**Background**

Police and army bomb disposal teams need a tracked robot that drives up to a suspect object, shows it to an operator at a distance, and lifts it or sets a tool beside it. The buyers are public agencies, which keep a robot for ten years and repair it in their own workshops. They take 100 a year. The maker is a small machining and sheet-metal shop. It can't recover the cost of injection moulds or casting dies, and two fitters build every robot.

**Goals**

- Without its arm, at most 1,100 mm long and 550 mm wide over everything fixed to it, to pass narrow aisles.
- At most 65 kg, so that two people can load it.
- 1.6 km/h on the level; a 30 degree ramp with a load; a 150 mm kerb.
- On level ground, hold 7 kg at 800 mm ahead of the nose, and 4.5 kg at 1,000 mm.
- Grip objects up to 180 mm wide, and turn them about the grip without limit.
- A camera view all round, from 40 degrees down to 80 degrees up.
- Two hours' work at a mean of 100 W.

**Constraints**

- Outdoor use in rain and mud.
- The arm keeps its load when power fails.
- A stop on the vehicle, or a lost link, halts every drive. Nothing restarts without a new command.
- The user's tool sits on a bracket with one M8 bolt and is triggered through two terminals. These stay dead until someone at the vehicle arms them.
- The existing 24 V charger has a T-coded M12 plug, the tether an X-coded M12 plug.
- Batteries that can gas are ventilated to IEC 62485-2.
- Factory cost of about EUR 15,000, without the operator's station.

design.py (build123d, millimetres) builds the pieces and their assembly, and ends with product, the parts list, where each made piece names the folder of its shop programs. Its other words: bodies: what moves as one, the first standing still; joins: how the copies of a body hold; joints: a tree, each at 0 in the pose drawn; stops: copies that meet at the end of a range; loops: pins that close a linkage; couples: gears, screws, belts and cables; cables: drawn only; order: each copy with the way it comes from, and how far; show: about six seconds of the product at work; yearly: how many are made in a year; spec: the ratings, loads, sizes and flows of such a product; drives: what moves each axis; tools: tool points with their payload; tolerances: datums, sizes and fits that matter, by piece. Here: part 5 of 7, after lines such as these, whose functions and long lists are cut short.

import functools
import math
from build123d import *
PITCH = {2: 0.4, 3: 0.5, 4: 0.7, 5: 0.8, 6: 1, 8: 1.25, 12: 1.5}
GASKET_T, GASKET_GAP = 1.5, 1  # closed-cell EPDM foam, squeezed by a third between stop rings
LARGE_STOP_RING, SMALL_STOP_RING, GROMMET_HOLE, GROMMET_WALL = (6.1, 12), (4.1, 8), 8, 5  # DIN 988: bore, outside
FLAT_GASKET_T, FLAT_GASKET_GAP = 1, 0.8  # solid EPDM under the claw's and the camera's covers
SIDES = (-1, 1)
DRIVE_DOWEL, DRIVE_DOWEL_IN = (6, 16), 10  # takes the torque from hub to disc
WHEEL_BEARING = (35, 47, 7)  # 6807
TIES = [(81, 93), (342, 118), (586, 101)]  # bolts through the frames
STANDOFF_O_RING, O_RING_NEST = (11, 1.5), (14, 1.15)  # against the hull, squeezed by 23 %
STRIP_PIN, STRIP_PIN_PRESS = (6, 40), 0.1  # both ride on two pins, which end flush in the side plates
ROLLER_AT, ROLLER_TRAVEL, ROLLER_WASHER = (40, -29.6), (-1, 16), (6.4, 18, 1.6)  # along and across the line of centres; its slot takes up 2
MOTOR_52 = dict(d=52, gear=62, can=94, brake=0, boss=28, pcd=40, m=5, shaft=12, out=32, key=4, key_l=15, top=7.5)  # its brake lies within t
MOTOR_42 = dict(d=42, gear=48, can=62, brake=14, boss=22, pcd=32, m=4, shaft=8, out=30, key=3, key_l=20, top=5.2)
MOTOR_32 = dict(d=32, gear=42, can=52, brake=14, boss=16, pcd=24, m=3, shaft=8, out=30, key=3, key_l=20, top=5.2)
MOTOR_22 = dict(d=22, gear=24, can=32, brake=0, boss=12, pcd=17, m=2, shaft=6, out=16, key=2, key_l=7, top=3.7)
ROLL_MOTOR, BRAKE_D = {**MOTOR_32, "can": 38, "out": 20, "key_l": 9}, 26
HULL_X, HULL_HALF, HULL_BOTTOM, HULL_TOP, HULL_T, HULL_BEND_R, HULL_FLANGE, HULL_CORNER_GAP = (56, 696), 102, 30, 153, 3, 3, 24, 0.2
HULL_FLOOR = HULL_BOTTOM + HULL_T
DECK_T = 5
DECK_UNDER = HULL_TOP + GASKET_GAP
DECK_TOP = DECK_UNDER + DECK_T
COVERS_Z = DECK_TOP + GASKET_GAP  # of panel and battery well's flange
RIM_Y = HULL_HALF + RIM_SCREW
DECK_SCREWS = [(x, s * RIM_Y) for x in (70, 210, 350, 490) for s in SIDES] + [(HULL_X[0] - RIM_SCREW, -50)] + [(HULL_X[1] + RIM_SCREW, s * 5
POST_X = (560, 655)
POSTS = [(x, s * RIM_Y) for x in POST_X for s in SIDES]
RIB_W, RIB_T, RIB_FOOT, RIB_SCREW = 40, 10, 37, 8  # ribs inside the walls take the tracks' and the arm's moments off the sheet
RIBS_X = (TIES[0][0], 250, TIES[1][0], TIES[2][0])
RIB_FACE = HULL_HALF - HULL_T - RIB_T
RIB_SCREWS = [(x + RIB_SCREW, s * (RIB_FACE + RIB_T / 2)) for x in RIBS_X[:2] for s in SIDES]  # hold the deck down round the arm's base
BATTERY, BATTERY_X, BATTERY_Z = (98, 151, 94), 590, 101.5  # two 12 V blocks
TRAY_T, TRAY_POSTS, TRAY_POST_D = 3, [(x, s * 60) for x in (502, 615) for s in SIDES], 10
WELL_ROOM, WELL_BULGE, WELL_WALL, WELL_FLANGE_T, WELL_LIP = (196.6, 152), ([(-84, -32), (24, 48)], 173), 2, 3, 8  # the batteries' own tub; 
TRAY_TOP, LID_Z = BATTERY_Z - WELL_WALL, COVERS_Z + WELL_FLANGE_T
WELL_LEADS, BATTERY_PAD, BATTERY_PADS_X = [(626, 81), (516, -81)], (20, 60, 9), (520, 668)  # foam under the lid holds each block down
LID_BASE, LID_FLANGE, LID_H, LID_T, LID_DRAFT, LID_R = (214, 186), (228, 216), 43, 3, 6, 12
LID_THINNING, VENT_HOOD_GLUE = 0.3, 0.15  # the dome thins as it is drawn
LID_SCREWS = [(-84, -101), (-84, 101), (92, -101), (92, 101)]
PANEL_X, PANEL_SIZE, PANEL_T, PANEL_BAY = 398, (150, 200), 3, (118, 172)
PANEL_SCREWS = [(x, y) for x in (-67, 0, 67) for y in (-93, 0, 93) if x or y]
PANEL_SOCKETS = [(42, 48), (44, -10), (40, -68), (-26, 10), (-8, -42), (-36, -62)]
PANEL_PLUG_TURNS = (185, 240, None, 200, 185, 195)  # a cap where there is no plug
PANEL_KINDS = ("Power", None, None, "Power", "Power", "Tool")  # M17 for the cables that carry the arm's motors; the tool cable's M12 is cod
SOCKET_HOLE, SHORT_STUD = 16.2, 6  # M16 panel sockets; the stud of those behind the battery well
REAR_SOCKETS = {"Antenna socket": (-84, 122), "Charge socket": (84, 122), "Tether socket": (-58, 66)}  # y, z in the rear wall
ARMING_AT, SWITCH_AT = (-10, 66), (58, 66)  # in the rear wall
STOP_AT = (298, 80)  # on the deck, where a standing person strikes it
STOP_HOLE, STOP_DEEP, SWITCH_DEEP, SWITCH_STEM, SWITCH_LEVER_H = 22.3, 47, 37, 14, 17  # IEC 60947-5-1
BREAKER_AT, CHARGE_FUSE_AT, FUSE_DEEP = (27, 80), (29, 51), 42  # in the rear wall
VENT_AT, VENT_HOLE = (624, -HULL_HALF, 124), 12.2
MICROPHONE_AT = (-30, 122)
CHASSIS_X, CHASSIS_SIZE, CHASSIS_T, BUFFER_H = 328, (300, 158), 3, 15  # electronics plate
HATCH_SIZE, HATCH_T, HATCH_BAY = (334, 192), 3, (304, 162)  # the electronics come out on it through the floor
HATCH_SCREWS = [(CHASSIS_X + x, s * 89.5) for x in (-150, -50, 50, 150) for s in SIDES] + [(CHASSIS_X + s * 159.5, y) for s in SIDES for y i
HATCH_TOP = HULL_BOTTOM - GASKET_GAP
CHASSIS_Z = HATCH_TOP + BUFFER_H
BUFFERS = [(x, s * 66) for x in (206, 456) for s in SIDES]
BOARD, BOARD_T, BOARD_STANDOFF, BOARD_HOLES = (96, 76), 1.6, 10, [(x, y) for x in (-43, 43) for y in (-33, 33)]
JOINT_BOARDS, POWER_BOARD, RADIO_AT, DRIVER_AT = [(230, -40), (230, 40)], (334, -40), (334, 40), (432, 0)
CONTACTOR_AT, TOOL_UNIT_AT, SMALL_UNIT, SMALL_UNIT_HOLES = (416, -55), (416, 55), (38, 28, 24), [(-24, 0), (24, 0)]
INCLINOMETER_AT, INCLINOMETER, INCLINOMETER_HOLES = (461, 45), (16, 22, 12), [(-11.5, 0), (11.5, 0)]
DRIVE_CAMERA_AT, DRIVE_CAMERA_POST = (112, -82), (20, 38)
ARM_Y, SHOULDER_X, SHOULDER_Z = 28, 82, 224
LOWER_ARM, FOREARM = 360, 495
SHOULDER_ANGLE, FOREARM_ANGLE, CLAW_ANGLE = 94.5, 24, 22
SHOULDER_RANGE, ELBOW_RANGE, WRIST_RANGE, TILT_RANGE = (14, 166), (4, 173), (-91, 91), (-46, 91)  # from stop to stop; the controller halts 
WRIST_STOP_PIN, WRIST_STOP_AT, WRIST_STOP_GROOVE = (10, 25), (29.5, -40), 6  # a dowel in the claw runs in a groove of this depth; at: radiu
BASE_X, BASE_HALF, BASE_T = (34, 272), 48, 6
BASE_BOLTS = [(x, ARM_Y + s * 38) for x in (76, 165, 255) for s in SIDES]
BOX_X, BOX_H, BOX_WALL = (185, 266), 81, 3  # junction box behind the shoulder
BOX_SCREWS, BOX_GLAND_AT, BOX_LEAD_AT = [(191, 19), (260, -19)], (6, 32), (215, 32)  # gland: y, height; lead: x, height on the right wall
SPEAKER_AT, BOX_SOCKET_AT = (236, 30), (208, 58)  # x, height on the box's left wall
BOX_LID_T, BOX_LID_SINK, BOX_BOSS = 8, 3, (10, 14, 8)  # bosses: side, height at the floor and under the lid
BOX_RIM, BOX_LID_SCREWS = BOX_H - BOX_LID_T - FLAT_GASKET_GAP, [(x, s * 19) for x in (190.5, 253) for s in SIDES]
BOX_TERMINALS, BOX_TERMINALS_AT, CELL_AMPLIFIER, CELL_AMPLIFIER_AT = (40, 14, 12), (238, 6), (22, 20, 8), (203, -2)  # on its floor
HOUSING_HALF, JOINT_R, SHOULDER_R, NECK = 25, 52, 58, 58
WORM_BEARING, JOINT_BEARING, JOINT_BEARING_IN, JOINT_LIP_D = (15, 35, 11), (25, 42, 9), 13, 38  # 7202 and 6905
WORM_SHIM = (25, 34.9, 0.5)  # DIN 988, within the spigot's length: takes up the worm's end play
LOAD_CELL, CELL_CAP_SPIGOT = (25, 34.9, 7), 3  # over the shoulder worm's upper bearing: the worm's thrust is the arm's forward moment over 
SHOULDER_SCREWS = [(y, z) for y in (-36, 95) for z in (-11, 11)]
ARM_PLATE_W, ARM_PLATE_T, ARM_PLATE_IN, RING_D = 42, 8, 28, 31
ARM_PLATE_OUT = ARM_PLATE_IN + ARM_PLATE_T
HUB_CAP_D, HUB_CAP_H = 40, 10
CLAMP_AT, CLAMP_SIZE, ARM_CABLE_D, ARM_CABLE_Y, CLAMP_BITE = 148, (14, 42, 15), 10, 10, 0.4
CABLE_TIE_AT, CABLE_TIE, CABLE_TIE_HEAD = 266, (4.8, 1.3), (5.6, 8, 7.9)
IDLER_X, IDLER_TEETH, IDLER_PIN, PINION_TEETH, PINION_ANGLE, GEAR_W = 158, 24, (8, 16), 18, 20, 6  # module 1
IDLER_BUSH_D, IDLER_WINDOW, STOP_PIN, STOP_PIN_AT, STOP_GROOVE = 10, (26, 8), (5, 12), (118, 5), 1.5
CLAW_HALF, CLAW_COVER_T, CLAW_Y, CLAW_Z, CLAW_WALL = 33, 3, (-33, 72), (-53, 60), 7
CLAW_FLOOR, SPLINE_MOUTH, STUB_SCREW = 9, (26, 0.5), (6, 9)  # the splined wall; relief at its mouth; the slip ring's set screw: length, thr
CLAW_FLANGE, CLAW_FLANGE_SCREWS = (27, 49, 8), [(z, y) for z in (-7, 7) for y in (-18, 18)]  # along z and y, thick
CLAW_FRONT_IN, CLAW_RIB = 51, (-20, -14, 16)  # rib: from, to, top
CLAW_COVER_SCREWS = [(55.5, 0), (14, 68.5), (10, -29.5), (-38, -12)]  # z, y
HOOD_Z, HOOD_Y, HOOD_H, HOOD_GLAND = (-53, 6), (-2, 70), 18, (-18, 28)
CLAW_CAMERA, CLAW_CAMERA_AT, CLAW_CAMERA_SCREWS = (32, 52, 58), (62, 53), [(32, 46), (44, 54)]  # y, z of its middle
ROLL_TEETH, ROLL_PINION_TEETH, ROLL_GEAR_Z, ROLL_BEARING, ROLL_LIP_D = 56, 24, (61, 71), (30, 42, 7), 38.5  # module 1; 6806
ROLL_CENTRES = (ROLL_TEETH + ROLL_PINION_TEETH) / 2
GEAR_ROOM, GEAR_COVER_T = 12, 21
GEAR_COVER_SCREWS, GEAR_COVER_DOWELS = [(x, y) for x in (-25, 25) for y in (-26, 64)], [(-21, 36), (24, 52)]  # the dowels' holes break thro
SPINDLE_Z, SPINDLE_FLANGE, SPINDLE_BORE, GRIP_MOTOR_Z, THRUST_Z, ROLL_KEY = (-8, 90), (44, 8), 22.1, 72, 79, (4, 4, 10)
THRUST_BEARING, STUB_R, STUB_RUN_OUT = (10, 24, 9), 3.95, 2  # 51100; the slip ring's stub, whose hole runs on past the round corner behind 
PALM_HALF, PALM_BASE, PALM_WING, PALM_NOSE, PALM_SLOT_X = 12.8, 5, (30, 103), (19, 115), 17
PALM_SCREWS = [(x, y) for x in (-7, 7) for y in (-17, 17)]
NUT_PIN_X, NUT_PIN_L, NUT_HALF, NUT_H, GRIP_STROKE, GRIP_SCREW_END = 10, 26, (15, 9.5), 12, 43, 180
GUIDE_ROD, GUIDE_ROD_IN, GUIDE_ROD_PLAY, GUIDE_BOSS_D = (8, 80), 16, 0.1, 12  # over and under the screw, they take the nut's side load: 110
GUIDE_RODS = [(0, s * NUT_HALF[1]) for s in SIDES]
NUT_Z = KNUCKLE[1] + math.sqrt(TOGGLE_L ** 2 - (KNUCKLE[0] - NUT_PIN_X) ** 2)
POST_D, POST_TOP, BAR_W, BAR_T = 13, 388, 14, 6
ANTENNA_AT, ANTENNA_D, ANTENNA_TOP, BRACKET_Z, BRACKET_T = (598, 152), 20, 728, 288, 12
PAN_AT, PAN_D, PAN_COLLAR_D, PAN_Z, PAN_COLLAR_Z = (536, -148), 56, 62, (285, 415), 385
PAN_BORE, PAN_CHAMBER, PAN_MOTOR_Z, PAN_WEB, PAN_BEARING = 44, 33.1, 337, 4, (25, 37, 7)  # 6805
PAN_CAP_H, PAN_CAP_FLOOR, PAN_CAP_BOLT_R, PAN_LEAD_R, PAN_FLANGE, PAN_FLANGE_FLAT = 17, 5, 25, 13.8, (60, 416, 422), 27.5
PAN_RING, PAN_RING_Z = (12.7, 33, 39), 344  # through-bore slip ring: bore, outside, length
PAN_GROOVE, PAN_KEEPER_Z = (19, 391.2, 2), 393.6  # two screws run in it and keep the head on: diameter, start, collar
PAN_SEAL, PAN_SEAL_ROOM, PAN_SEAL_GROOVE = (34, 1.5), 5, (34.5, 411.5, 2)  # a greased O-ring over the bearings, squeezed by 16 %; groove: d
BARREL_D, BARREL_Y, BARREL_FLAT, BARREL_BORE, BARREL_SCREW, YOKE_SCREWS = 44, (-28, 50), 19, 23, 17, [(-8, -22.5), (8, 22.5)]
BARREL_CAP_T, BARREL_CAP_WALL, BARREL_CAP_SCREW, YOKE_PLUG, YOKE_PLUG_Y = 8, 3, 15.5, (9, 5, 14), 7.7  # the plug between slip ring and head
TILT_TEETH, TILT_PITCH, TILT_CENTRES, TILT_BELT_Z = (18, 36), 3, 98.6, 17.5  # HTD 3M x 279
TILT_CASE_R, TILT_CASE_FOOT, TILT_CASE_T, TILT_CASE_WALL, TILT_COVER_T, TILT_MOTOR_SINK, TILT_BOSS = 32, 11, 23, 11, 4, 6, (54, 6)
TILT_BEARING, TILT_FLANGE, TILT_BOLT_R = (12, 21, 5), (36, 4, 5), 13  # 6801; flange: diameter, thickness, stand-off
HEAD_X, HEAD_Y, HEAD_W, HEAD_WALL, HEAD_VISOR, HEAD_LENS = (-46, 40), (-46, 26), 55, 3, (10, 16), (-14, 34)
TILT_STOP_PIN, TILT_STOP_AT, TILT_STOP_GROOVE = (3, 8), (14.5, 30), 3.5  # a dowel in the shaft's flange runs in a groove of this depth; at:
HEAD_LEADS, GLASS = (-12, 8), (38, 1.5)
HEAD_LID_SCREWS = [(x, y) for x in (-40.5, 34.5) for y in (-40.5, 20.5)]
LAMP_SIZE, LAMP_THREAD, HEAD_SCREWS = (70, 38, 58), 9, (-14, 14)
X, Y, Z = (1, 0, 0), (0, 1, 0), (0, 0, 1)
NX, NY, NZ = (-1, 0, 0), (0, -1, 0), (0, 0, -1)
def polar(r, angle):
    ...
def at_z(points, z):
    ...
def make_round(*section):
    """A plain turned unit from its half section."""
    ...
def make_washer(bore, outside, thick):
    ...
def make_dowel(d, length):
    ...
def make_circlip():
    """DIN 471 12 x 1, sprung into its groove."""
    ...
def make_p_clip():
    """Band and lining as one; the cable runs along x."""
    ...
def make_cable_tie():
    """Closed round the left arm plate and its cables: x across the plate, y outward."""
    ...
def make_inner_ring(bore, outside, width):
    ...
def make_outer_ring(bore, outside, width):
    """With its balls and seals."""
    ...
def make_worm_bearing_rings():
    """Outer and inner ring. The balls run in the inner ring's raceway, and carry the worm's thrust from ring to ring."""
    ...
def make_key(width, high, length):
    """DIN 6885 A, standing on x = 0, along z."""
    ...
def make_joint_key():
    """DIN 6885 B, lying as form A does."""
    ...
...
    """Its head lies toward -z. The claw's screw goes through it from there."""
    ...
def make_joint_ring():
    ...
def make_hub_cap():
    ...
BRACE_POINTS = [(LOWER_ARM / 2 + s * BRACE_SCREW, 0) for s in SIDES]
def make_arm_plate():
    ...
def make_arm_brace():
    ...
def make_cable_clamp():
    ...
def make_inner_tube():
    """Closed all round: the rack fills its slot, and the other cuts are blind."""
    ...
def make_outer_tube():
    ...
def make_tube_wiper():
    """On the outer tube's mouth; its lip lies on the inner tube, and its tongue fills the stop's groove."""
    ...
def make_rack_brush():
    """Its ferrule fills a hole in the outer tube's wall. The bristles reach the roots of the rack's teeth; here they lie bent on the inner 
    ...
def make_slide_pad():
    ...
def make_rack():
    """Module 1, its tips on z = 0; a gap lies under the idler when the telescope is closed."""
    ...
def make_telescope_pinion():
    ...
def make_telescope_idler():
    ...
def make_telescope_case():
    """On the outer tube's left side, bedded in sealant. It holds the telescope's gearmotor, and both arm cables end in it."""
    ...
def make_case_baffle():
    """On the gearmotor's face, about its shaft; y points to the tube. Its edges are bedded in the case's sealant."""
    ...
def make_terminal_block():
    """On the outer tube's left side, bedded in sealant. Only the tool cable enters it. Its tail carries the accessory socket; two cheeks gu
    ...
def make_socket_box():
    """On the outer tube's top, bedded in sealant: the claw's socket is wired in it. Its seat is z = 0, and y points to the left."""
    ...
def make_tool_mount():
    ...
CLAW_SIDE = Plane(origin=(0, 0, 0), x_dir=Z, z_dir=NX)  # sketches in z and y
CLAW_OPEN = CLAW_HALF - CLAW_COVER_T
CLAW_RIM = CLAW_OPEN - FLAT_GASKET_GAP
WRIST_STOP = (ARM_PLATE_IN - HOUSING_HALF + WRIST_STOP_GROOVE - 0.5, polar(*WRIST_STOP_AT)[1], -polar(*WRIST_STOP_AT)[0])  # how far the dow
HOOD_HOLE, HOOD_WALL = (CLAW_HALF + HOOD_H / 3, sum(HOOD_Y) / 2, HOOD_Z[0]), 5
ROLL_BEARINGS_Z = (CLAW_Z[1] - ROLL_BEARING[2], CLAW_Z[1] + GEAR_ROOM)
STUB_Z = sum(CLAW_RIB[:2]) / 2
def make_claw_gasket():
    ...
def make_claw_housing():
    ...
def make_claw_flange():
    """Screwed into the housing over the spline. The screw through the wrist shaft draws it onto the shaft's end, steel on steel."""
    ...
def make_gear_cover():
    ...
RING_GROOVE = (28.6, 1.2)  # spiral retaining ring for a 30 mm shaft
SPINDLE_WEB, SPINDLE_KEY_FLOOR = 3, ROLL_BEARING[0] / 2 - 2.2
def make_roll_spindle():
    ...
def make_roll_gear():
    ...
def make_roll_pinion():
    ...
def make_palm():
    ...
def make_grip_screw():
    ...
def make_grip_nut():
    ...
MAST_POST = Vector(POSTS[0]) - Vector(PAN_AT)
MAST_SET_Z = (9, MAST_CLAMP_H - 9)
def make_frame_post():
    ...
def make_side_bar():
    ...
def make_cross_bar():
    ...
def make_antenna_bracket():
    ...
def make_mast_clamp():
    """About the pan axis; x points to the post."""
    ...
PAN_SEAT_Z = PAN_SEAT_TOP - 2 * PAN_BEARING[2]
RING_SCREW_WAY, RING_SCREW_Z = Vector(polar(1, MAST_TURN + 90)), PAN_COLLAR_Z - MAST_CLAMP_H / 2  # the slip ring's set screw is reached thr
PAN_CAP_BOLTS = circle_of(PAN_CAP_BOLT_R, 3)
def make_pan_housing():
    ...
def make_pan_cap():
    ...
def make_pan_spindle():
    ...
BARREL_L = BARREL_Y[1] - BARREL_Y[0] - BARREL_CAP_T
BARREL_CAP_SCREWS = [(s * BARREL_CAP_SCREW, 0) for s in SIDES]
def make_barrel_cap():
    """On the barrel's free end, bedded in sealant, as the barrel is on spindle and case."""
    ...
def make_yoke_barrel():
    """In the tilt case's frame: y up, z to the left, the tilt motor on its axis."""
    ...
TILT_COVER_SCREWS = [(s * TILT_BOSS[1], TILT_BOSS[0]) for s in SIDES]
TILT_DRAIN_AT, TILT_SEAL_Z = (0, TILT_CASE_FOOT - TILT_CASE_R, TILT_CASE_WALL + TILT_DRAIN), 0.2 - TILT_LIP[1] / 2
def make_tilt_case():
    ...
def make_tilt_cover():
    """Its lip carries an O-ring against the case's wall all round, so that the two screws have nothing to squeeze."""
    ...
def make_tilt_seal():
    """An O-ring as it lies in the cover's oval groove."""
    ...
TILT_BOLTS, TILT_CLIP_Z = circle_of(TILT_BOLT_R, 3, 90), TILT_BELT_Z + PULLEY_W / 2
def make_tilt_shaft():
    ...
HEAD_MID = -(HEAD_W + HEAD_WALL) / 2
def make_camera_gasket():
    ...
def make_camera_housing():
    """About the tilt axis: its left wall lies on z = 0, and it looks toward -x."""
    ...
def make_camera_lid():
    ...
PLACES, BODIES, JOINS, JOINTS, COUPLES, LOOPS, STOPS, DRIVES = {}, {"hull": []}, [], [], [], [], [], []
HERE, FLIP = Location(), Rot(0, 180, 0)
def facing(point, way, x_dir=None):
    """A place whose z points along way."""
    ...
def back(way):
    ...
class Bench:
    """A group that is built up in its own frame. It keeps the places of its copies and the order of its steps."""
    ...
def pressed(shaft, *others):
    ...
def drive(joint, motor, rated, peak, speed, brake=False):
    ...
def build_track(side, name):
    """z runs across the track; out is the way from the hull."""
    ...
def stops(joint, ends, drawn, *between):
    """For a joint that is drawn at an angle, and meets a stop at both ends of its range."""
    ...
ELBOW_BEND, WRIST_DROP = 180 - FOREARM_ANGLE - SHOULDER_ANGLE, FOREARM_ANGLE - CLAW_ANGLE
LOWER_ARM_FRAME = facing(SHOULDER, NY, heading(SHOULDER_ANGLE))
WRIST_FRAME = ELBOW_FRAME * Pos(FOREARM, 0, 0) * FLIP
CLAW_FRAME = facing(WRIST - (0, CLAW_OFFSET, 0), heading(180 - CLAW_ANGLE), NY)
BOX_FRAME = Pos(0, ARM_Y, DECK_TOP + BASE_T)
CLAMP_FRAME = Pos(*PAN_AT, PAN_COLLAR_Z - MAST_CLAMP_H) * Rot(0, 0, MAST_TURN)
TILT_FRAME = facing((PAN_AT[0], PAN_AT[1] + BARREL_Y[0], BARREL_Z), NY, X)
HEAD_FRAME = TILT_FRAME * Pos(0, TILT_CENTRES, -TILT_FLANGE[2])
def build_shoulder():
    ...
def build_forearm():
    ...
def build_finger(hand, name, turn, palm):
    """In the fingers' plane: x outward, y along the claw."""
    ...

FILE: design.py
def build_claw(robot):
    """Built and tried on the bench. It goes onto the wrist's spline whole, and one screw from the wrist's far side holds it."""
    claw = Bench("claw", "claw", CLAW_FRAME)
    front, cover_face = CLAW_Z[1], CLAW_Z[1] + GEAR_COVER_T
    housing = claw.put("Claw housing")
    stop = claw.put("Wrist stop pin", facing((-CLAW_HALF - WRIST_STOP[0], *WRIST_STOP[1:]), X), way=NX, travel=25, join=(housing, "press"))
    stops("wrist", WRIST_RANGE, WRIST_DROP, stop, "Wrist housing-1")
    claw.put("Claw flange", facing((CLAW_FLOOR - CLAW_HALF, 0, 0), X, Z), way=X, travel=70)
    claw.screws("Thread locked countersunk screw M4x16", [(CLAW_FLOOR - CLAW_HALF + CLAW_FLANGE[2], y, z) for z, y in CLAW_FLANGE_SCREWS], X, travel=75)
    pinion_place, pinion_turn = Pos(0, ROLL_CENTRES, 0), 180 / ROLL_PINION_TEETH
    motor = claw.unit("Roll motor", "Roll motor shaft", pinion_place * Pos(0, 0, CLAW_FRONT_IN), "roll pinion", pinion_turn, path=[(0, 0, -2.2), (70, 0, 0)])
    claw.screws("Countersunk screw M3x16", [(x, ROLL_CENTRES + y, front) for x, y in motor_bolts(MOTOR_32)], Z)
    pinion = claw.put("Roll pinion", pinion_place * Rot(0, 0, pinion_turn), body="roll pinion", join=(motor[1], "glue"))  # keyed, in retaining compound
    rear = claw.bearing("Roll bearing", Pos(0, 0, ROLL_BEARINGS_Z[0]), "palm", housing)[1]
    claw.put("Cover dowel", *[Pos(x, y, front - 9) for x, y in GEAR_COVER_DOWELS], join=(housing, "press"))

    hand = claw.aside("hand", "palm")
    spindle = hand.put("Roll spindle")
    lid = claw.aside("gear cover")
    cover = lid.put("Gear cover")
    pressed(spindle, rear, lid.bearing("Roll bearing", Pos(0, 0, ROLL_BEARINGS_Z[1]), "palm", cover, way=NZ)[1])
    hand.take(lid, way=NZ, travel=100)
    hand.put("Roll key", Pos(SPINDLE_KEY_FLOOR, 0, sum(ROLL_GEAR_Z) / 2), path=[(5, 0, 0), (0, 0, -20), (30, 0, 0)])
    gear = hand.put("Roll gear", way=NZ, travel=100)
    gripper = hand.unit("Grip motor", "Grip motor shaft", Pos(0, 0, GRIP_MOTOR_Z), "grip screw", way=NZ, travel=110)
    hand.screws("Cap screw M2x6", at_z(motor_bolts(MOTOR_22), GRIP_MOTOR_Z + SPINDLE_WEB), Z, travel=30)
    ring = hand.unit("Slip ring", "Slip ring stub", Pos(0, 0, SPINDLE_Z[0]), "claw", way=NZ)[0]
    JOINS.append([ring, spindle, "glue"])
    # The thrust bearing comes apart: its shaft washer is pressed onto the screw on the bench, with the collar on the anvil, so that no force goes through the balls
    hand.put("Thrust bearing", Pos(0, 0, THRUST_Z))
    lead = hand.aside("screw", "grip screw")
    screw = lead.put("Grip screw")
    pressed(screw, lead.put("Thrust bearing washer", Pos(0, 0, THRUST_Z), way=NZ, travel=20))
    hand.take(lead)
    guide = hand.aside("palm")
    palm = guide.put("Palm")
    guide.put("Guide rod", *[Pos(*at, PALM_NOSE[1] - GUIDE_ROD_IN) for at in GUIDE_RODS], travel=25, join=(palm, "press"))
    hand.take(guide, travel=110)
    hand.screws("Button screw M4x12", at_z(PALM_SCREWS, SPINDLE_Z[1] + PALM_BASE), Z, travel=40)
    nut = hand.put("Grip nut", Pos(0, 0, NUT_Z), body="grip nut")  # the motor draws it onto the rods
    pads = [build_finger(hand, name, turn, palm) for name, turn in (("left", 0), ("right", 180))]
    claw.take(hand, travel=120)
    claw.put("Retaining ring", Pos(0, 0, ROLL_BEARINGS_Z[0] - RING_GROOVE[1]), body="palm", in_place="wound")
    claw.screws("Cap screw M4x20", at_z(GEAR_COVER_SCREWS, cover_face - 5), Z)
    claw.screws("Nylon patch set screw M3x6", [(STUB_R + STUB_SCREW[0], 0, STUB_Z)], X, travel=30)

    claw.put("Claw gasket", CLAW_SIDE.offset(-CLAW_RIM - FLAT_GASKET_T).location, way=X, travel=10)
    side = claw.aside("cover")
    side.put("Claw cover")
    side.put("Claw camera", way=X)
    side.screws("Button screw M3x8", [(CLAW_OPEN, y, z) for z, y in CLAW_CAMERA_SCREWS], NX)
    side.screws("Gland", [(CLAW_HALF + HOOD_H, *HOOD_GLAND[::-1])], X, travel=20)
    side.screws("Panel nut M12", [(CLAW_HALF + HOOD_H - 4, *HOOD_GLAND[::-1])], NX, travel=30)
    side.screws("Grommet", [HOOD_HOLE], NZ, travel=15)
    claw.take(side, way=X)
    claw.screws("Button screw M3x8", [(CLAW_HALF, y, z) for z, y in CLAW_COVER_SCREWS], X)
    wrist = robot.within("wrist", "claw", WRIST_FRAME)
    wrist.take(claw, travel=30)
    wrist.screws("Thread locked button screw M8x70", [(0, 0, WRIST_SHAFT_HEAD)], NZ)

    claw.hinge("claw roll", "claw", "palm")
    claw.hinge("roll pinion", "claw", "roll pinion", (0, ROLL_CENTRES, 0))
    claw.slide("grip", "palm", "grip nut", (0, 0, NUT_Z), Z, [-GRIP_STROKE, 0])
    claw.hinge("grip screw", "palm", "grip screw")
    COUPLES.append({"follows": "roll pinion", "drive": "claw roll", "ratio": -ROLL_TEETH / ROLL_PINION_TEETH, "between": [pinion, gear]})
    COUPLES.append({"follows": "grip screw", "drive": "grip", "ratio": -360 / PITCH[8], "between": [screw, nut]})
    STOPS.extend([{"joint": "grip", "at": 0, "between": pads}, {"joint": "grip", "at": -GRIP_STROKE, "between": [nut, palm]}])
    drive("claw roll", motor, 10, 15, 48, brake=True)
    drive("grip", gripper, 1100, 1500, 3.1)


def build_arm(robot):
    arm = robot.within("lower arm", "lower arm", LOWER_ARM_FRAME)
    forearm = build_forearm()
    for k in SIDES:
        way, face = (0, 0, k), HERE if k > 0 else Rot(180, 0, 0)
        arm.put("Arm plate", face * Pos(0, 0, ARM_PLATE_IN), way=way, travel=25)
        if k < 0:
            arm.put("Arm brace", Pos(LOWER_ARM / 2, 0, 0))
            arm.take(forearm, travel=100)
        arm.screws("Countersunk screw M6x20", at_z(BRACE_POINTS, k * ARM_PLATE_OUT), way)
        arm.put("Hub cap", *[face * Pos(x, 0, ARM_PLATE_OUT) for x in (0, LOWER_ARM)], way=way, travel=20)
        arm.screws("Thread locked countersunk screw M8x25", [(x, 0, k * (ARM_PLATE_OUT + HUB_CAP_H)) for x in (0, LOWER_ARM)], way)
    stops("shoulder", SHOULDER_RANGE, SHOULDER_ANGLE, "Arm plate-2", "Shoulder housing-1")
    stops("elbow", ELBOW_RANGE, ELBOW_BEND, "Elbow housing-1", "Arm plate-1")
    arm.put("Cable clamp", Pos(CLAMP_AT, 0, ARM_PLATE_OUT))
    arm.put("P clip", Pos(CLAMP_AT, 0, ARM_PLATE_OUT + CLAMP_SIZE[2]) * Rot(0, 0, 180))
    arm.screws("Button screw M5x25", [(CLAMP_AT, 0, ARM_PLATE_OUT + CLAMP_SIZE[2] + 1.8)], Z)
    arm.put("Cable tie", facing((CABLE_TIE_AT, 0, 0), X, Y), in_place="opened", join=("Arm plate-2", "tie"))
    arm.put("P clip", Pos(CLAMP_AT, 0, -ARM_PLATE_OUT) * FLIP, way=NZ)
    arm.screws("Button screw M5x8", [(CLAMP_AT, 0, -ARM_PLATE_OUT - 1.8)], NZ)
    build_claw(robot)


def build_mast():
    mast = Bench("mast", "hull", Pos(*PAN_AT, 0))
    housing = mast.put("Pan housing")
    pan = mast.unit("Pan motor", "Pan motor shaft", Pos(0, 0, PAN_MOTOR_Z), "pan head", way=NZ, travel=120)
    mast.screws("Cap screw M2x8", at_z(motor_bolts(MOTOR_22), PAN_MOTOR_Z + PAN_WEB), Z, travel=60)

    yoke = Bench("yoke", "pan head", TILT_FRAME)
    case = yoke.put("Tilt case")
    tilt = yoke.unit("Tilt motor", "Tilt motor shaft", Pos(0, 0, TILT_MOTOR_SINK), "tilt pulley", way=NZ)
    yoke.screws("Cap screw M2x8", at_z(motor_bolts(MOTOR_22), TILT_CASE_WALL), Z, travel=25)
    yoke.put("Yoke barrel", way=NZ)
    yoke.screws("Countersunk screw M4x20", [(s * BARREL_SCREW, 0, TILT_CASE_WALL) for s in SIDES], Z, travel=40)
    # Seal, bearings and slip ring go onto the spindle on the bench, where the leads are threaded in the open.
    # The wired and tried yoke then slides into the housing by hand, is turned until the motor's key drops in, and lifts out again once three set screws are undone.
    stem = mast.aside("spindle")
    spindle = stem.put("Pan spindle", body="pan head")
    stem.put("Pan O ring", Pos(0, 0, PAN_SEAL_GROOVE[1] + PAN_SEAL_GROOVE[2] / 2), body="pan head", way=NZ, travel=80)
    for k in (1, 0):
        stem.bearing("Pan bearing", Pos(0, 0, PAN_SEAT_Z + k * PAN_BEARING[2]), "pan head", shaft=spindle, way=NZ, travel=80)
    rotor = stem.unit("Pan slip ring", "Pan slip ring rotor", Pos(0, 0, PAN_RING_Z), "pan head", way=NZ)[1]
    JOINS.append([rotor, spindle, "glue"])
    turntable = yoke.within("yoke", "pan head", mast.frame)
    turntable.take(stem, way=NZ)
    turntable.screws("Countersunk screw M4x12", at_z(YOKE_SCREWS, PAN_FLANGE[1]), NZ)
    end = yoke.aside("cap", place=Pos(0, 0, -BARREL_L) * FLIP)
    cap = end.put("Barrel cap")
    end.screws("Small grommet", [(0, 0, BARREL_CAP_T)], Z, travel=15)
    end.put("Yoke plug", Pos(0, YOKE_PLUG_Y, BARREL_CAP_T - BARREL_CAP_WALL) * FLIP, way=NZ, travel=20, join=(cap, "glue"))
    yoke.take(end, way=NZ, travel=20)
    yoke.screws("Countersunk screw M3x16", at_z(BARREL_CAP_SCREWS, -BARREL_L - BARREL_CAP_T), NZ)
    rings = [yoke.bearing("Tilt bearing", Pos(0, TILT_CENTRES, k * TILT_BEARING[2]), "camera head", case, way=NZ)[1] for k in (1, 0)]

    head = Bench("camera head", "camera head", HEAD_FRAME)
    shell = head.put("Camera housing")
    head.put("Camera glass", facing((HEAD_X[0] + GLASS[1], HEAD_LENS[0], HEAD_MID), NX), way=NX, join=(shell, "glue"))
    head.screws("Small grommet", [(HEAD_X[1], y, HEAD_MID) for y in HEAD_LEADS], X, travel=15)
    shaft = head.put("Tilt shaft", Pos(0, 0, TILT_FLANGE[2]))
    head.screws("Button screw M3x6", at_z(TILT_BOLTS, -HEAD_WALL), NZ, travel=65)
    stop = head.put("Tilt stop pin", Pos(*polar(*TILT_STOP_AT), 0), travel=15, join=(shaft, "press"))
    head.put("Lamp", Pos(0, HEAD_Y[1], HEAD_MID), way=Y)
    head.screws("Button screw M4x10", [(x, HEAD_Y[1] - HEAD_WALL, HEAD_MID) for x in HEAD_SCREWS], NY)  # their key goes through the zoom camera's screw holes
    head.put("Zoom camera", Pos(0, HEAD_Y[0] + HEAD_WALL, HEAD_MID), way=NZ)
    head.screws("Button screw M3x8", [(x, HEAD_Y[0], HEAD_MID) for x in HEAD_SCREWS], NY)
    head.put("Camera gasket", Pos(0, 0, -HEAD_W - FLAT_GASKET_T), way=NZ, travel=10)
    head.put("Camera lid", Pos(0, 0, -HEAD_W - FLAT_GASKET_GAP), way=NZ)
    head.screws("Tapping screw 2.9x9.5", at_z(HEAD_LID_SCREWS, -HEAD_W - FLAT_GASKET_GAP - HEAD_WALL), NZ)
    pressed(shaft, *rings)
    yoke.take(head, way=NZ)
    small = yoke.put("Small pulley", Pos(0, 0, TILT_BELT_Z), body="tilt pulley", join=(tilt[1], "glue"))  # keyed, in retaining compound
    belt = yoke.put("Tilt belt", Pos(0, 0, TILT_BELT_Z))
    large = yoke.put("Large pulley", Pos(0, TILT_CENTRES, TILT_BELT_Z), body="camera head")
    yoke.put("Circlip", Pos(0, TILT_CENTRES, TILT_CLIP_Z), body="camera head", in_place="opened")
    cover = yoke.aside("cover", place=Pos(0, 0, TILT_CASE_T))
    cover.put("Tilt cover")
    cover.put("Tilt cover seal", Pos(0, 0, TILT_SEAL_Z), way=NZ, travel=10)
    yoke.take(cover)
    yoke.screws("Button screw M3x10", at_z(TILT_COVER_SCREWS, TILT_CASE_T + TILT_COVER_T), Z)

    clamp = mast.within("clamp", "hull", CLAMP_FRAME)
    clamp.put("Mast clamp", way=NZ, travel=120)
    clamp.screws("Set screw M6x12", [(0, PAN_D / 2 + 12, z) for z in MAST_SET_Z], Y)
    mast.put("Pan cap", Pos(0, 0, PAN_Z[0]), way=NZ)
    mast.screws("Button screw M3x25", at_z(PAN_CAP_BOLTS, PAN_Z[0] - PAN_CAP_H), NZ)
    mast.screws("Short socket", [(0, 0, PAN_Z[0] - PAN_CAP_H)], NZ, travel=20)
    mast.put("Angled plug", facing((0, 0, PAN_Z[0] - PAN_CAP_H), NZ, X), way=NZ, travel=20)

    mast.hinge("pan", "hull", "pan head", (0, 0, PAN_Z[1]))
    yoke.hinge("tilt", "pan head", "camera head", (0, TILT_CENTRES, 0), NZ, range=list(TILT_RANGE))
    yoke.hinge("tilt pulley", "pan head", "tilt pulley", axis=NZ)
    COUPLES.append({"follows": "tilt pulley", "drive": "tilt", "between": [small, large], "belt": belt})
    drive("pan", pan, 1.5, 2.5, 28)
    drive("tilt", tilt, 1.5, 2.5, 27)
    stops("tilt", TILT_RANGE, 0, stop, case)
    return mast, yoke, housing


def through_wall(bench, piece, point, way, wall, nut="Panel nut M16", inside=25, **how):
    """A fitting with its sealing face on a wall, and its nut behind."""
    bench.put(piece, facing(point, way), way=way, **how)
    bench.screws(nut, [Vector(point) - Vector(way) * wall], back(way), travel=inside)


def panel_switch(bench, parts, point, way, wall):
    """A 22 mm switch: parts go in from outside, its ring and its contacts from inside."""
    place = facing(point, way, Y)
    bench.step([bench.copy(part, place) for part in parts], way=way)
    bench.screws(parts[0] + " ring", [Vector(point) - Vector(way) * wall], back(way), travel=20)
    bench.put(parts[0] + " contacts", place, way=back(way), travel=20)


def gasket(bench, piece, x, z, ring, stops, onto=None):
    """Drawn at its free thickness, into the cover that squeezes it. Gasket and rings are stuck onto the copy named, if there is one."""
    for name, places in ((piece, [Pos(x, 0, z)]), (ring, [Pos(x + a, b, z) for a, b in stops])):
        bench.put(name, *places, travel=50, join=onto and (onto, "glue"))


def build_arm_base():
    base = Bench("arm base", "hull", Pos(0, 0, DECK_TOP))
    base.put("Arm base")
    base.take(build_shoulder(), travel=150)
    base.screws("Countersunk screw M6x20", [(SHOULDER_X + x, ARM_Y + y, 0) for x, y in SHOULDER_SCREWS], NZ)
    box = base.aside("box", place=Pos(0, ARM_Y, BASE_T))
    shell, socket = box.put("Junction box"), (BOX_SOCKET_AT[0], -HOUSING_HALF, BOX_SOCKET_AT[1])
    box.screws("Insert M3x6", at_z(BOX_SCREWS, 0), NZ, join=(shell, "press"))
    box.screws("Insert M3x6", at_z(BOX_LID_SCREWS, BOX_RIM), Z, join=(shell, "press"))
    box.put("Speaker", facing((SPEAKER_AT[0], BOX_WALL - HOUSING_HALF, SPEAKER_AT[1]), Y), path=[(0, 12, 0), (0, 0, 70)], join=(shell, "glue"))
    for piece, at in (("Box terminals", BOX_TERMINALS_AT), ("Cell amplifier", CELL_AMPLIFIER_AT)):
        box.put(piece, Pos(*at, BOX_WALL), travel=80, join=(shell, "glue"))
    through_wall(box, "Socket", socket, NY, BOX_WALL, inside=15)
    box.put("Angled plug", facing(socket, NY, X), way=NY)
    through_wall(box, "Gland", (BOX_X[1], *BOX_GLAND_AT), X, BOX_WALL, "Panel nut M12", 15, join=(shell, "glue"))  # bedded in sealant
    through_wall(box, "Gland", (BOX_LEAD_AT[0], HOUSING_HALF, BOX_LEAD_AT[1]), Y, BOX_WALL, "Panel nut M12", 15, join=(shell, "glue"))  # bedded in sealant
    base.take(box, travel=100)
    base.screws("Countersunk screw M3x12", [(x, ARM_Y + y, 0) for x, y in BOX_SCREWS], NZ)
    return base


def close_junction_box(robot):
    """Once the elbow's lead is plugged in."""
    box = robot.within("junction box", "hull", BOX_FRAME)
    box.put("Box gasket", Pos(0, 0, BOX_RIM), travel=10)
    lid = box.aside("lid", place=Pos(0, 0, BOX_H - BOX_LID_T))
    lid.put("Box lid")
    lid.screws("Lead grommet", [(CELL_AMPLIFIER_AT[0], 0, BOX_LID_T)], Z, travel=15)
    box.take(lid, travel=30)
    box.screws("Button screw M3x10", at_z(BOX_LID_SCREWS, BOX_H - BOX_LID_SINK), Z)


def build_hatch():
    hatch, top = Bench("hatch", "hull"), CHASSIS_Z + CHASSIS_T
    gasket(hatch, "Hatch gasket", 0, HATCH_TOP, "Small stop ring", HATCH_SCREWS, hatch.put("Hatch", Pos(0, 0, HATCH_TOP - HATCH_T)))
    hatch.put("Buffer", *[Pos(x, y, HATCH_TOP) for x, y in BUFFERS])
    hatch.screws("Thread locked countersunk screw M4x8", at_z(BUFFERS, HATCH_TOP - HATCH_T), NZ)
    hatch.put("Electronics plate", Pos(0, 0, CHASSIS_Z))
    hatch.screws("Button screw M4x8", at_z(BUFFERS, top), Z)
    hatch.put("Board standoff", *[Pos(x, y, top) for x, y in BOARD_POINTS])
    hatch.put("Joint board", *[Pos(x, y, top + BOARD_STANDOFF) for x, y in JOINT_BOARDS])
    hatch.put("Power board", Pos(*POWER_BOARD, top + BOARD_STANDOFF))
    hatch.screws("Button screw M3x6", at_z(BOARD_POINTS, top + BOARD_STANDOFF + BOARD_T), Z, travel=40)
    hatch.put("Radio unit", Pos(*RADIO_AT, top))
    for piece, at in (("Motor driver", DRIVER_AT), ("Contactor", CONTACTOR_AT), ("Tool unit", TOOL_UNIT_AT), ("Inclinometer", INCLINOMETER_AT)):
        hatch.put(piece, Pos(*at, top))
    hatch.screws("Button screw M3x6", at_z(MODULE_POINTS, top + 3), Z, travel=40)
    return hatch


def build_hull(robot):
    hull = robot.put("Hull tub")
    rear, front = HULL_X[1], HULL_X[0]
    robot.screws("Clinch nut M5", at_z(DECK_SCREWS, HULL_TOP - HULL_T), NZ, travel=10, join=(hull, "press"))
    robot.screws("Clinch nut M4", at_z(HATCH_SCREWS, HULL_FLOOR), Z, travel=130, join=(hull, "press"))
    for piece in ("Left corner seal", "Right corner seal"):
        robot.put(piece, HERE, Pos(2 * HULL_MID, 0, 0) * Rot(0, 0, 180), in_place="poured", join=(hull, "glue"))
    for s in SIDES:  # bonded with epoxy, and clamped by the tracks' bolts
        robot.put("Hull rib", *[facing((x, s * (RIB_FACE + RIB_T / 2) + RIB_T / 2, 0), NY, X) for x in RIBS_X], path=[(0, -3 * s, 0), (0, 0, 130)], join=(hull, "glue"))
    switch = facing((rear - HULL_T, *SWITCH_AT), X, Y)
    robot.put("Main switch", switch, path=[(-24, 0, 0), (0, 0, 120)])
    robot.screws("Panel nut M22", [(rear, *SWITCH_AT)], X, travel=20)
    robot.put("Main switch lever", switch, way=X)
    robot.screws("Countersunk screw M3x16", [(rear - HULL_T + SWITCH_STEM + SWITCH_LEVER_H, *SWITCH_AT)], X)
    for (piece, at), plug in zip(REAR_SOCKETS.items(), ("Antenna plug", "Socket cap", "Socket cap")):
        through_wall(robot, piece, (rear, *at), X, HULL_T)
        robot.put(plug, facing((rear, *at), X), way=X)
    through_wall(robot, "Charge fuse holder", (rear, *CHARGE_FUSE_AT), X, HULL_T, inside=50)
    robot.put("Main breaker", facing((rear - HULL_T, *BREAKER_AT), X), way=NX, travel=20)
    robot.screws("Panel nut M16", [(rear, *BREAKER_AT)], X, travel=20)
    through_wall(robot, "Vent", VENT_AT, NY, HULL_T, "Panel nut M12")
    through_wall(robot, "Microphone", (front, *MICROPHONE_AT), NX, HULL_T)
    panel_switch(robot, ["Arming switch"], (rear, *ARMING_AT), X, HULL_T)
    robot.put("Tray post", *[Pos(x, y, HULL_FLOOR) for x, y in TRAY_POSTS], travel=130, join=(hull, "glue"))  # bedded in sealant
    robot.screws("Button screw M3x10", at_z(TRAY_POSTS, HULL_BOTTOM), NZ)


def build_battery_bay(robot, deck):
    gasket(robot, "Lid gasket", BATTERY_X, DECK_TOP, "Small stop ring", LID_SCREWS, deck)
    well = robot.aside("battery well")
    well.put("Battery well", Pos(BATTERY_X, 0, 0))
    well.screws("Well grommet", at_z(WELL_LEADS, BATTERY_Z), Z, travel=80)
    robot.take(well, travel=80)
    robot.put("Battery", *[Pos(BATTERY_X + s * BATTERY[0] / 2, 0, BATTERY_Z) for s in SIDES], travel=110)
    lid = robot.aside("battery lid", place=Pos(BATTERY_X, 0, LID_Z))
    dome = lid.put("Battery lid")
    lid.put("Vent hood", LID_WALL * Pos(0, 0, VENT_HOOD_GLUE - LID_THINNING), way=Y, travel=30, join=(dome, "glue"))
    lid.put("Battery pad", *[Pos(x - BATTERY_X, 0, LID_H - LID_T - BATTERY_PAD[2]) for x in BATTERY_PADS_X], way=NZ, join=(dome, "glue"))
    robot.take(lid)
    robot.screws("Thumb screw", [(BATTERY_X + x, y, LID_Z + LID_T) for x, y in LID_SCREWS], Z, travel=20)


def build_robot():
    robot = Bench("robot", "hull")
    build_hull(robot)
    for side, name in zip(SIDES, ("left", "right")):
        robot.take(build_track(side, name), way=(0, side, 0), travel=180)
        robot.screws("Large washer", [(x, side * RIB_FACE, z) for x, z in TIES], (0, -side, 0), travel=20)
        robot.screws("Thread locked cap screw M8x30", [(x, side * (RIB_FACE - 2), z) for x, z in TIES], (0, -side, 0))
    robot.put("Battery tray", Pos(0, 0, TRAY_TOP - TRAY_T), path=[(0, 0, 3), (-30, 0, 0), (0, 0, 70)])
    robot.screws("Countersunk screw M3x10", at_z(TRAY_POSTS, TRAY_TOP), Z, travel=70)

    # Screws that reach into the hull carry a locking patch, which also seals their threads.
    gasket(robot, "Deck gasket", 0, HULL_TOP, "Large stop ring", DECK_STOPS)
    top = Bench("deck", "hull")
    deck = top.put("Deck", Pos(0, 0, DECK_UNDER))
    top.screws("Clinch nut M8", at_z(BASE_BOLTS, DECK_UNDER), NZ, travel=10, join=(deck, "press"))
    top.screws("Cap screw M6x50", [(*DRIVE_CAMERA_AT, DECK_UNDER)], NZ)
    top.put("Camera post", Pos(*DRIVE_CAMERA_AT, DECK_TOP), join=(deck, "glue"))  # bedded in sealant
    panel_switch(top, ["Stop button", "Stop button head"], (*STOP_AT, DECK_TOP), Z, DECK_T)
    robot.take(top)
    robot.screws("Thread locked button screw M5x16", at_z(RIB_SCREWS, DECK_TOP), Z)
    robot.screws("Button screw M5x12", at_z(DECK_SCREWS, DECK_TOP), Z)
    robot.put("Drive camera", Pos(*DRIVE_CAMERA_AT, DECK_TOP + DRIVE_CAMERA_POST[1]))
    robot.put("Flange gasket", Pos(WORM_X, ARM_Y, DECK_TOP), travel=10)
    robot.take(build_arm_base(), travel=150)
    robot.screws("Thread locked button screw M8x20", at_z(BASE_BOLTS[:2], DECK_TOP + BASE_T), Z, path=[(0, 0, 22), (-120, 0, 0)])  # under the shoulder's shaft
    robot.screws("Thread locked button screw M8x20", at_z(BASE_BOLTS[2:], DECK_TOP + BASE_T), Z)
    robot.take(build_hatch(), way=NZ, travel=70)
    robot.screws("Thread locked countersunk screw M4x10", at_z(HATCH_SCREWS, HATCH_TOP - HATCH_T), NZ)

    gasket(robot, "Panel gasket", PANEL_X, DECK_TOP, "Small stop ring", PANEL_SCREWS, deck)
    panel = robot.aside("panel", place=Pos(PANEL_X, 0, COVERS_Z))
    panel.put("Connector panel")
    for at, kind in zip(PANEL_SOCKETS, PANEL_KINDS):
        through_wall(panel, f"{kind} socket" if kind else "Socket", (*at, PANEL_T), Z, PANEL_T)
    robot.take(panel)
    robot.screws("Thread locked button screw M4x10", [(PANEL_X + x, y, COVERS_Z + PANEL_T) for x, y in PANEL_SCREWS[1:]], Z)
    robot.screws("Panel knob", [(PANEL_X + PANEL_SCREWS[0][0], PANEL_SCREWS[0][1], COVERS_Z + PANEL_T)], Z, travel=20)
    for (x, y), turn, kind in zip(PANEL_SOCKETS, PANEL_PLUG_TURNS, PANEL_KINDS):
        robot.put("Socket cap" if turn is None else f"{kind} plug" if kind else "Angled plug", Pos(PANEL_X + x, y, COVERS_Z + PANEL_T) * Rot(0, 0, turn or 0))
    build_battery_bay(robot, deck)

    robot.screws("Hexagon bolt M6x20", at_z(POSTS, HULL_TOP - HULL_T), NZ)
    robot.put("Frame post", *[Pos(x, y, DECK_TOP) for x, y in POSTS])
    robot.put("Antenna bracket", Pos(0, 0, BRACKET_Z), travel=120)
    for s, x in zip(SIDES, POST_X):
        robot.screws("Set screw M6x6", [(x + s * (POST_D / 2 + 6), RIM_Y, BRACKET_Z + BRACKET_T / 2)], (s, 0, 0))
    robot.put("Antenna", Pos(*ANTENNA_AT, BRACKET_Z + BRACKET_T))
    mast, yoke, pan_housing = build_mast()
    robot.take(mast, travel=150)
    robot.within("clamp", "hull", CLAMP_FRAME).screws("Set screw M6x6", [(MAST_POST.length + POST_D / 2 + 6, 0, z) for z in MAST_SET_Z], X)
    robot.put("Side bar", *[Pos(sum(POST_X) / 2, s * RIM_Y, POST_TOP) for s in SIDES], travel=40)
    robot.put("Cross bar", *[Pos(x, 0, POST_TOP + BAR_T) * Rot(0, 0, 90) for x in POST_X], travel=40)
    robot.screws("Button screw M6x25", at_z(POSTS, POST_TOP + 2 * BAR_T), Z)
    robot.take(yoke, travel=90)
    robot.screws("Nylon patch set screw M4x10", [RING_SCREW_WAY * (PAN_RING[1] / 2 + 10) + (*PAN_AT, RING_SCREW_Z)], tuple(RING_SCREW_WAY), travel=30)
    for s in SIDES:
        robot.screws("Thread locked set screw M4x20", [(PAN_AT[0], PAN_AT[1] + s * (PAN_GROOVE[0] / 2 + 20.5), PAN_KEEPER_Z)], (0, s, 0), join=(pan_housing, "glue"))  # stand clear of the groove's floor, in locking compound
    build_arm(robot)
    close_junction_box(robot)
    return robot.steps


ORDER = build_robot()


def copies(piece, name):
    return [place * piece for place in PLACES[name]]


if __name__ == "__main__":
    assembly = Compound(children=[
        *copies(make_hull_tub(), "Hull tub"),  # Hull tub
        *copies(make_corner_seal(-1), "Left corner seal"),  # Left corner seal
        *copies(make_corner_seal(1), "Right corner seal"),  # Right corner seal

        *copies(make_hull_rib(), "Hull rib"),  # Hull rib
        *copies(make_socket(16, SHORT_STUD), "Antenna socket"),  # Antenna socket
        *copies(make_straight_plug(), "Antenna plug"),  # Antenna plug
        *copies(make_socket(16, 12), "Socket"),  # Socket
        *copies(make_socket(16, SHORT_STUD), "Charge socket"),  # Charge socket
        *copies(make_socket(16, 12), "Tether socket"),  # Tether socket
        *copies(make_socket(16, 12, 17), "Power socket"),  # Power socket
        *copies(make_angled_plug(17), "Power plug"),  # Power plug
        *copies(make_socket(16, 12), "Tool socket"),  # Tool socket
        *copies(make_angled_plug(), "Tool plug"),  # Tool plug
        *copies(make_socket_cap(), "Socket cap"),  # Socket cap
        *copies(make_breaker(), "Main breaker"),  # Main breaker
        *copies(make_fuse_holder(), "Charge fuse holder"),  # Charge fuse holder
        *copies(make_vent(), "Vent"),  # Vent
        *copies(make_microphone(), "Microphone"),  # Microphone
        *copies(make_stop_button(), "Stop button"),  # Stop button
        *copies(make_stop_head(), "Stop button head"),  # Stop button head
        *copies(make_washer(22, 29, 6), "Stop button ring"),  # Stop button ring
        *copies(make_stop_contacts(), "Stop button contacts"),  # Stop button contacts
        *copies(make_arming_switch(), "Arming switch"),  # Arming switch
        *copies(make_washer(22, 29, 6), "Arming switch ring"),  # Arming switch ring
        *copies(make_stop_contacts(), "Arming switch contacts"),  # Arming switch contacts
        *copies(make_main_switch(), "Main switch"),  # Main switch
        *copies(make_switch_lever(), "Main switch lever"),  # Main switch lever
        *copies(make_tray_post(), "Tray post"),  # Tray post
        *copies(make_inner_plate(), "Inner plate"),  # Inner plate
        *copies(make_gearmotor(MOTOR_52), "Track motor"),  # Track motor
        *copies(make_motor_shaft(MOTOR_52), "Track motor shaft"),  # Track motor shaft
        *copies(make_motor_sprocket(), "Motor sprocket"),  # Motor sprocket
        *copies(make_axle_sleeve(), "Axle sleeve"),  # Axle sleeve
        *copies(make_outer_ring(*WHEEL_BEARING), "Wheel bearing"),  # Wheel bearing
        *copies(make_inner_ring(*WHEEL_BEARING), "Wheel bearing inner ring"),  # Wheel bearing inner ring
        *copies(make_wheel_hub(), "Wheel hub"),  # Wheel hub
        *copies(make_drive_hub(), "Drive hub"),  # Drive hub
        *copies(make_drive_cup(), "Drive cup"),  # Drive cup
        *copies(make_dowel(*DRIVE_DOWEL), "Drive dowel"),  # Drive dowel
        *copies(make_chain(), "Chain"),  # Chain
        *copies(make_frame_spacer(), "Frame spacer"),  # Frame spacer
        *copies(make_jack_post(), "Jack post"),  # Jack post
        *copies(make_slide_strip(), "Slide strip"),  # Slide strip
        *copies(make_ramp_strip(), "Ramp strip"),  # Ramp strip
        *copies(make_tail_skid(), "Tail skid"),  # Tail skid
        *copies(make_dowel(*STRIP_PIN), "Strip pin"),  # Strip pin
        *copies(make_roller_post(), "Roller post"),  # Roller post
        *copies(make_chain_roller(), "Chain roller"),  # Chain roller
        *copies(make_washer(*ROLLER_WASHER), "Roller washer"),  # Roller washer
        *copies(make_handle(), "Handle"),  # Handle
        *copies(make_outer_plate(), "Outer plate"),  # Outer plate
        *copies(make_standoff(), "Standoff"),  # Standoff
        *copies(make_o_ring(*STANDOFF_O_RING), "Standoff O ring"),  # Standoff O ring
        *copies(make_front_disc(), "Front disc"),  # Front disc
        *copies(make_road_disc(), "Road disc"),  # Road disc
        *copies(make_drive_disc(), "Drive disc"),  # Drive disc
        *copies(make_belt_guide(), "Belt guide"),  # Belt guide
        *copies(make_track_belt(), "Track belt"),  # Track belt
        *copies(make_access_cover(), "Access cover"),  # Access cover
        *copies(make_motor_sleeve(), "Motor sleeve"),  # Motor sleeve
        *copies(make_sleeve_gasket(), "Sleeve gasket"),  # Sleeve gasket
        *copies(make_washer(8.4, 24, 2), "Large washer"),  # Large washer
        *copies(make_battery_tray(), "Battery tray"),  # Battery tray
        *copies(make_deck_gasket(), "Deck gasket"),  # Deck gasket
        *copies(make_washer(*LARGE_STOP_RING, GASKET_GAP), "Large stop ring"),  # Large stop ring
        *copies(make_deck(), "Deck"),  # Deck
        *copies(make_camera_post(), "Camera post"),  # Camera post
        *copies(make_drive_camera(), "Drive camera"),  # Drive camera
        *copies(make_flange_gasket(), "Flange gasket"),  # Flange gasket
        *copies(make_arm_base(), "Arm base"),  # Arm base
        *copies(make_shoulder_housing(), "Shoulder housing"),  # Shoulder housing
        *copies(make_outer_ring(*JOINT_BEARING), "Joint bearing"),  # Joint bearing
        *copies(make_inner_ring(*JOINT_BEARING), "Joint bearing inner ring"),  # Joint bearing inner ring
        *copies(make_gearmotor(MOTOR_42), "Shoulder motor"),  # Shoulder motor
        *copies(make_motor_shaft(MOTOR_42), "Shoulder motor shaft"),  # Shoulder motor shaft
        *copies(make_shoulder_flange(), "Shoulder flange"),  # Shoulder flange
        *copies(make_shoulder_worm(), "Shoulder worm"),  # Shoulder worm
        *copies(make_worm_bearing_rings()[0], "Worm bearing"),  # Worm bearing
        *copies(make_worm_bearing_rings()[1], "Worm bearing inner ring"),  # Worm bearing inner ring
        *copies(make_washer(*WORM_SHIM), "Worm shim"),  # Worm shim
        *copies(make_worm_cap(), "Worm cap"),  # Worm cap
        *copies(make_washer(*LOAD_CELL), "Load cell"),  # Load cell
        *copies(make_cell_cap(), "Cell cap"),  # Cell cap
        *copies(make_shoulder_wheel(), "Shoulder wheel"),  # Shoulder wheel
        *copies(make_shoulder_cover(), "Shoulder cover"),  # Shoulder cover
        *copies(make_joint_shaft(), "Joint shaft"),  # Joint shaft
        *copies(make_joint_key(), "Joint key"),  # Joint key
        *copies(make_joint_ring(), "Joint ring"),  # Joint ring
        *copies(make_junction_box(), "Junction box"),  # Junction box
        *copies(make_box_gasket(), "Box gasket"),  # Box gasket
        *copies(make_box_lid(), "Box lid"),  # Box lid
        *copies(make_block_unit(*BOX_TERMINALS), "Box terminals"),  # Box terminals
        *copies(make_block_unit(*CELL_AMPLIFIER), "Cell amplifier"),  # Cell amplifier
        *copies(make_round((1.5, -6), (2, -6), (2, 0), (1.5, 0)), "Insert M3x6"),  # Insert M3x6
        *copies(make_speaker(), "Speaker"),  # Speaker
        *copies(make_angled_plug(), "Angled plug"),  # Angled plug
        *copies(make_gland(), "Gland"),  # Gland
        *copies(make_grommet(4, 3), "Small grommet"),  # Small grommet
        *copies(make_hatch(), "Hatch"),  # Hatch
        *copies(make_hatch_gasket(), "Hatch gasket"),  # Hatch gasket
        *copies(make_washer(*SMALL_STOP_RING, GASKET_GAP), "Small stop ring"),  # Small stop ring
        *copies(make_buffer(), "Buffer"),  # Buffer
        *copies(make_electronics_plate(), "Electronics plate"),  # Electronics plate
        *copies(make_board_standoff(), "Board standoff"),  # Board standoff
        *copies(make_joint_board(), "Joint board"),  # Joint board
        *copies(make_power_board(), "Power board"),  # Power board
        *copies(make_module(fins=False), "Radio unit"),  # Radio unit
        *copies(make_module(fins=True), "Motor driver"),  # Motor driver
        *copies(make_small_unit(), "Contactor"),  # Contactor
        *copies(make_small_unit(), "Tool unit"),  # Tool unit
        *copies(make_small_unit(INCLINOMETER, INCLINOMETER_HOLES), "Inclinometer"),  # Inclinometer
        *copies(make_panel_gasket(), "Panel gasket"),  # Panel gasket
        *copies(make_connector_panel(), "Connector panel"),  # Connector panel
        *copies(make_battery(), "Battery"),  # Battery
        *copies(make_battery_well(), "Battery well"),  # Battery well
        *copies(make_grommet(5, WELL_WALL), "Well grommet"),  # Well grommet
        *copies(make_battery_pad(), "Battery pad"),  # Battery pad
        *copies(make_vent_hood(), "Vent hood"),  # Vent hood
        *copies(make_lid_gasket(), "Lid gasket"),  # Lid gasket
        *copies(make_battery_lid(), "Battery lid"),  # Battery lid
        *copies(make_thumb_screw(), "Thumb screw"),  # Thumb screw
        *copies(make_panel_knob(), "Panel knob"),  # Panel knob
        *copies(make_frame_post(), "Frame post"),  # Frame post
        *copies(make_antenna_bracket(), "Antenna bracket"),  # Antenna bracket
        *copies(make_antenna(), "Antenna"),  # Antenna
        *copies(make_pan_housing(), "Pan housing"),  # Pan housing
        *copies(make_gearmotor(MOTOR_22), "Pan motor"),  # Pan motor
        *copies(make_motor_shaft(MOTOR_22), "Pan motor shaft"),  # Pan motor shaft
        *copies(make_gearmotor(MOTOR_22), "Tilt motor"),  # Tilt motor
        *copies(make_motor_shaft(MOTOR_22), "Tilt motor shaft"),  # Tilt motor shaft
        *copies(make_outer_ring(*PAN_BEARING), "Pan bearing"),  # Pan bearing
        *copies(make_inner_ring(*PAN_BEARING), "Pan bearing inner ring"),  # Pan bearing inner ring
        *copies(make_tilt_case(), "Tilt case"),  # Tilt case
        *copies(make_yoke_barrel(), "Yoke barrel"),  # Yoke barrel
        *copies(make_barrel_cap(), "Barrel cap"),  # Barrel cap
        *copies(make_block_unit(*YOKE_PLUG), "Yoke plug"),  # Yoke plug
        *copies(make_o_ring(*PAN_SEAL), "Pan O ring"),  # Pan O ring
        *copies(make_pan_spindle(), "Pan spindle"),  # Pan spindle
        *copies(make_pan_ring(), "Pan slip ring"),  # Pan slip ring
        *copies(make_pan_ring_rotor(), "Pan slip ring rotor"),  # Pan slip ring rotor
        *copies(make_outer_ring(*TILT_BEARING), "Tilt bearing"),  # Tilt bearing
        *copies(make_inner_ring(*TILT_BEARING), "Tilt bearing inner ring"),  # Tilt bearing inner ring
        *copies(make_camera_housing(), "Camera housing"),  # Camera housing
        *copies(make_round((0, 0), (GLASS[0] / 2, 0), (GLASS[0] / 2, GLASS[1]), (0, GLASS[1])), "Camera glass"),  # Camera glass
        *copies(make_tilt_shaft(), "Tilt shaft"),  # Tilt shaft
        *copies(make_dowel(*TILT_STOP_PIN), "Tilt stop pin"),  # Tilt stop pin
        *copies(make_lamp(), "Lamp"),  # Lamp
        *copies(make_zoom_camera(), "Zoom camera"),  # Zoom camera
        *copies(make_camera_gasket(), "Camera gasket"),  # Camera gasket
        *copies(make_camera_lid(), "Camera lid"),  # Camera lid
        *copies(make_tilt_pulley(0), "Small pulley"),  # Small pulley
        *copies(make_tilt_belt(), "Tilt belt"),  # Tilt belt
        *copies(make_tilt_pulley(1), "Large pulley"),  # Large pulley
        *copies(make_circlip(), "Circlip"),  # Circlip
        *copies(make_tilt_cover(), "Tilt cover"),  # Tilt cover
        *copies(make_tilt_seal(), "Tilt cover seal"),  # Tilt cover seal
        *copies(make_mast_clamp(), "Mast clamp"),  # Mast clamp
        *copies(make_pan_cap(), "Pan cap"),  # Pan cap
        *copies(make_side_bar(), "Side bar"),  # Side bar
        *copies(make_cross_bar(), "Cross bar"),  # Cross bar
        *copies(make_elbow_housing(), "Elbow housing"),  # Elbow housing
        *copies(make_wrist_housing(), "Wrist housing"),  # Wrist housing
        *copies(make_lead_sleeve(), "Lead sleeve"),  # Lead sleeve
        *copies(make_lead_seal(), "Lead seal"),  # Lead seal
        *copies(make_inner_tube(), "Inner tube"),  # Inner tube
        *copies(make_rack(), "Rack"),  # Rack
        *copies(make_slide_pad(), "Slide pad"),  # Slide pad
        *copies(make_gearmotor(MOTOR_32), "Elbow motor"),  # Elbow motor
        *copies(make_motor_shaft(MOTOR_32), "Elbow motor shaft"),  # Elbow motor shaft
        *copies(make_motor_ring(), "Motor ring"),  # Motor ring
        *copies(make_joint_worm(), "Joint worm"),  # Joint worm
        *copies(make_joint_wheel(), "Joint wheel"),  # Joint wheel
        *copies(make_joint_cover(), "Joint cover"),  # Joint cover
        *copies(make_outer_tube(), "Outer tube"),  # Outer tube
        *copies(make_tube_wiper(), "Tube wiper"),  # Tube wiper
        *copies(make_gearmotor(MOTOR_32), "Wrist motor"),  # Wrist motor
        *copies(make_motor_shaft(MOTOR_32), "Wrist motor shaft"),  # Wrist motor shaft
        *copies(make_wrist_shaft(), "Wrist shaft"),  # Wrist shaft
        *copies(make_telescope_motor(), "Telescope motor"),  # Telescope motor
        *copies(make_telescope_motor_shaft(), "Telescope motor shaft"),  # Telescope motor shaft
        *copies(make_telescope_pinion(), "Telescope pinion"),  # Telescope pinion
        *copies(make_telescope_idler(), "Telescope idler"),  # Telescope idler
        *copies(make_washer(IDLER_PIN[0] + 0.04, IDLER_BUSH_D + 0.04, GEAR_W), "Idler bush"),  # Idler bush
        *copies(make_case_baffle(), "Case baffle"),  # Case baffle
        *copies(make_rack_brush(), "Rack brush"),  # Rack brush
        *copies(make_dowel(*IDLER_PIN), "Idler pin"),  # Idler pin
        *copies(make_telescope_case(), "Telescope case"),  # Telescope case
        *copies(make_dowel(*STOP_PIN), "Stop pin"),  # Stop pin
        *copies(make_arm_socket(), "Arm socket"),  # Arm socket
        *copies(make_arm_plug(), "Arm plug"),  # Arm plug
        *copies(make_terminal_block(), "Terminal block"),  # Terminal block
        *copies(make_binding_post(), "Binding post"),  # Binding post
        *copies(make_accessory_socket(), "Accessory socket"),  # Accessory socket
        *copies(make_tool_mount(), "Tool mount"),  # Tool mount
        *copies(make_socket_box(), "Socket box"),  # Socket box
        *copies(make_socket(16, 4), "Short socket"),  # Short socket
        *copies(make_angled_plug(), "Claw plug"),  # Claw plug
        *copies(make_arm_plate(), "Arm plate"),  # Arm plate
        *copies(make_arm_brace(), "Arm brace"),  # Arm brace
        *copies(make_hub_cap(), "Hub cap"),  # Hub cap
        *copies(make_cable_clamp(), "Cable clamp"),  # Cable clamp
        *copies(make_p_clip(), "P clip"),  # P clip
        *copies(make_cable_tie(), "Cable tie"),  # Cable tie
        *copies(make_claw_housing(), "Claw housing"),  # Claw housing
        *copies(make_claw_flange(), "Claw flange"),  # Claw flange
        *copies(make_dowel(*WRIST_STOP_PIN), "Wrist stop pin"),  # Wrist stop pin
        *copies(make_claw_gasket(), "Claw gasket"),  # Claw gasket
        *copies(make_gearmotor(ROLL_MOTOR), "Roll motor"),  # Roll motor
        *copies(make_motor_shaft(ROLL_MOTOR), "Roll motor shaft"),  # Roll motor shaft
        *copies(make_roll_pinion(), "Roll pinion"),  # Roll pinion
        *copies(make_outer_ring(*ROLL_BEARING), "Roll bearing"),  # Roll bearing
        *copies(make_inner_ring(*ROLL_BEARING), "Roll bearing inner ring"),  # Roll bearing inner ring
        *copies(make_dowel(4, 16), "Cover dowel"),  # Cover dowel
        *copies(make_roll_spindle(), "Roll spindle"),  # Roll spindle
        *copies(make_gear_cover(), "Gear cover"),  # Gear cover
        *copies(make_key(*ROLL_KEY), "Roll key"),  # Roll key
        *copies(make_roll_gear(), "Roll gear"),  # Roll gear
        *copies(make_gearmotor(MOTOR_22), "Grip motor"),  # Grip motor
        *copies(make_motor_shaft(MOTOR_22), "Grip motor shaft"),  # Grip motor shaft
        *copies(make_slip_ring(), "Slip ring"),  # Slip ring
        *copies(make_slip_ring_stub(), "Slip ring stub"),  # Slip ring stub
        *copies(make_washer(11, THRUST_BEARING[1], 6.4), "Thrust bearing"),  # Thrust bearing
        *copies(make_shaft_washer(), "Thrust bearing washer"),  # Thrust bearing washer
        *copies(make_grip_screw(), "Grip screw"),  # Grip screw
        *copies(make_palm(), "Palm"),  # Palm
        *copies(make_grip_nut(), "Grip nut"),  # Grip nut
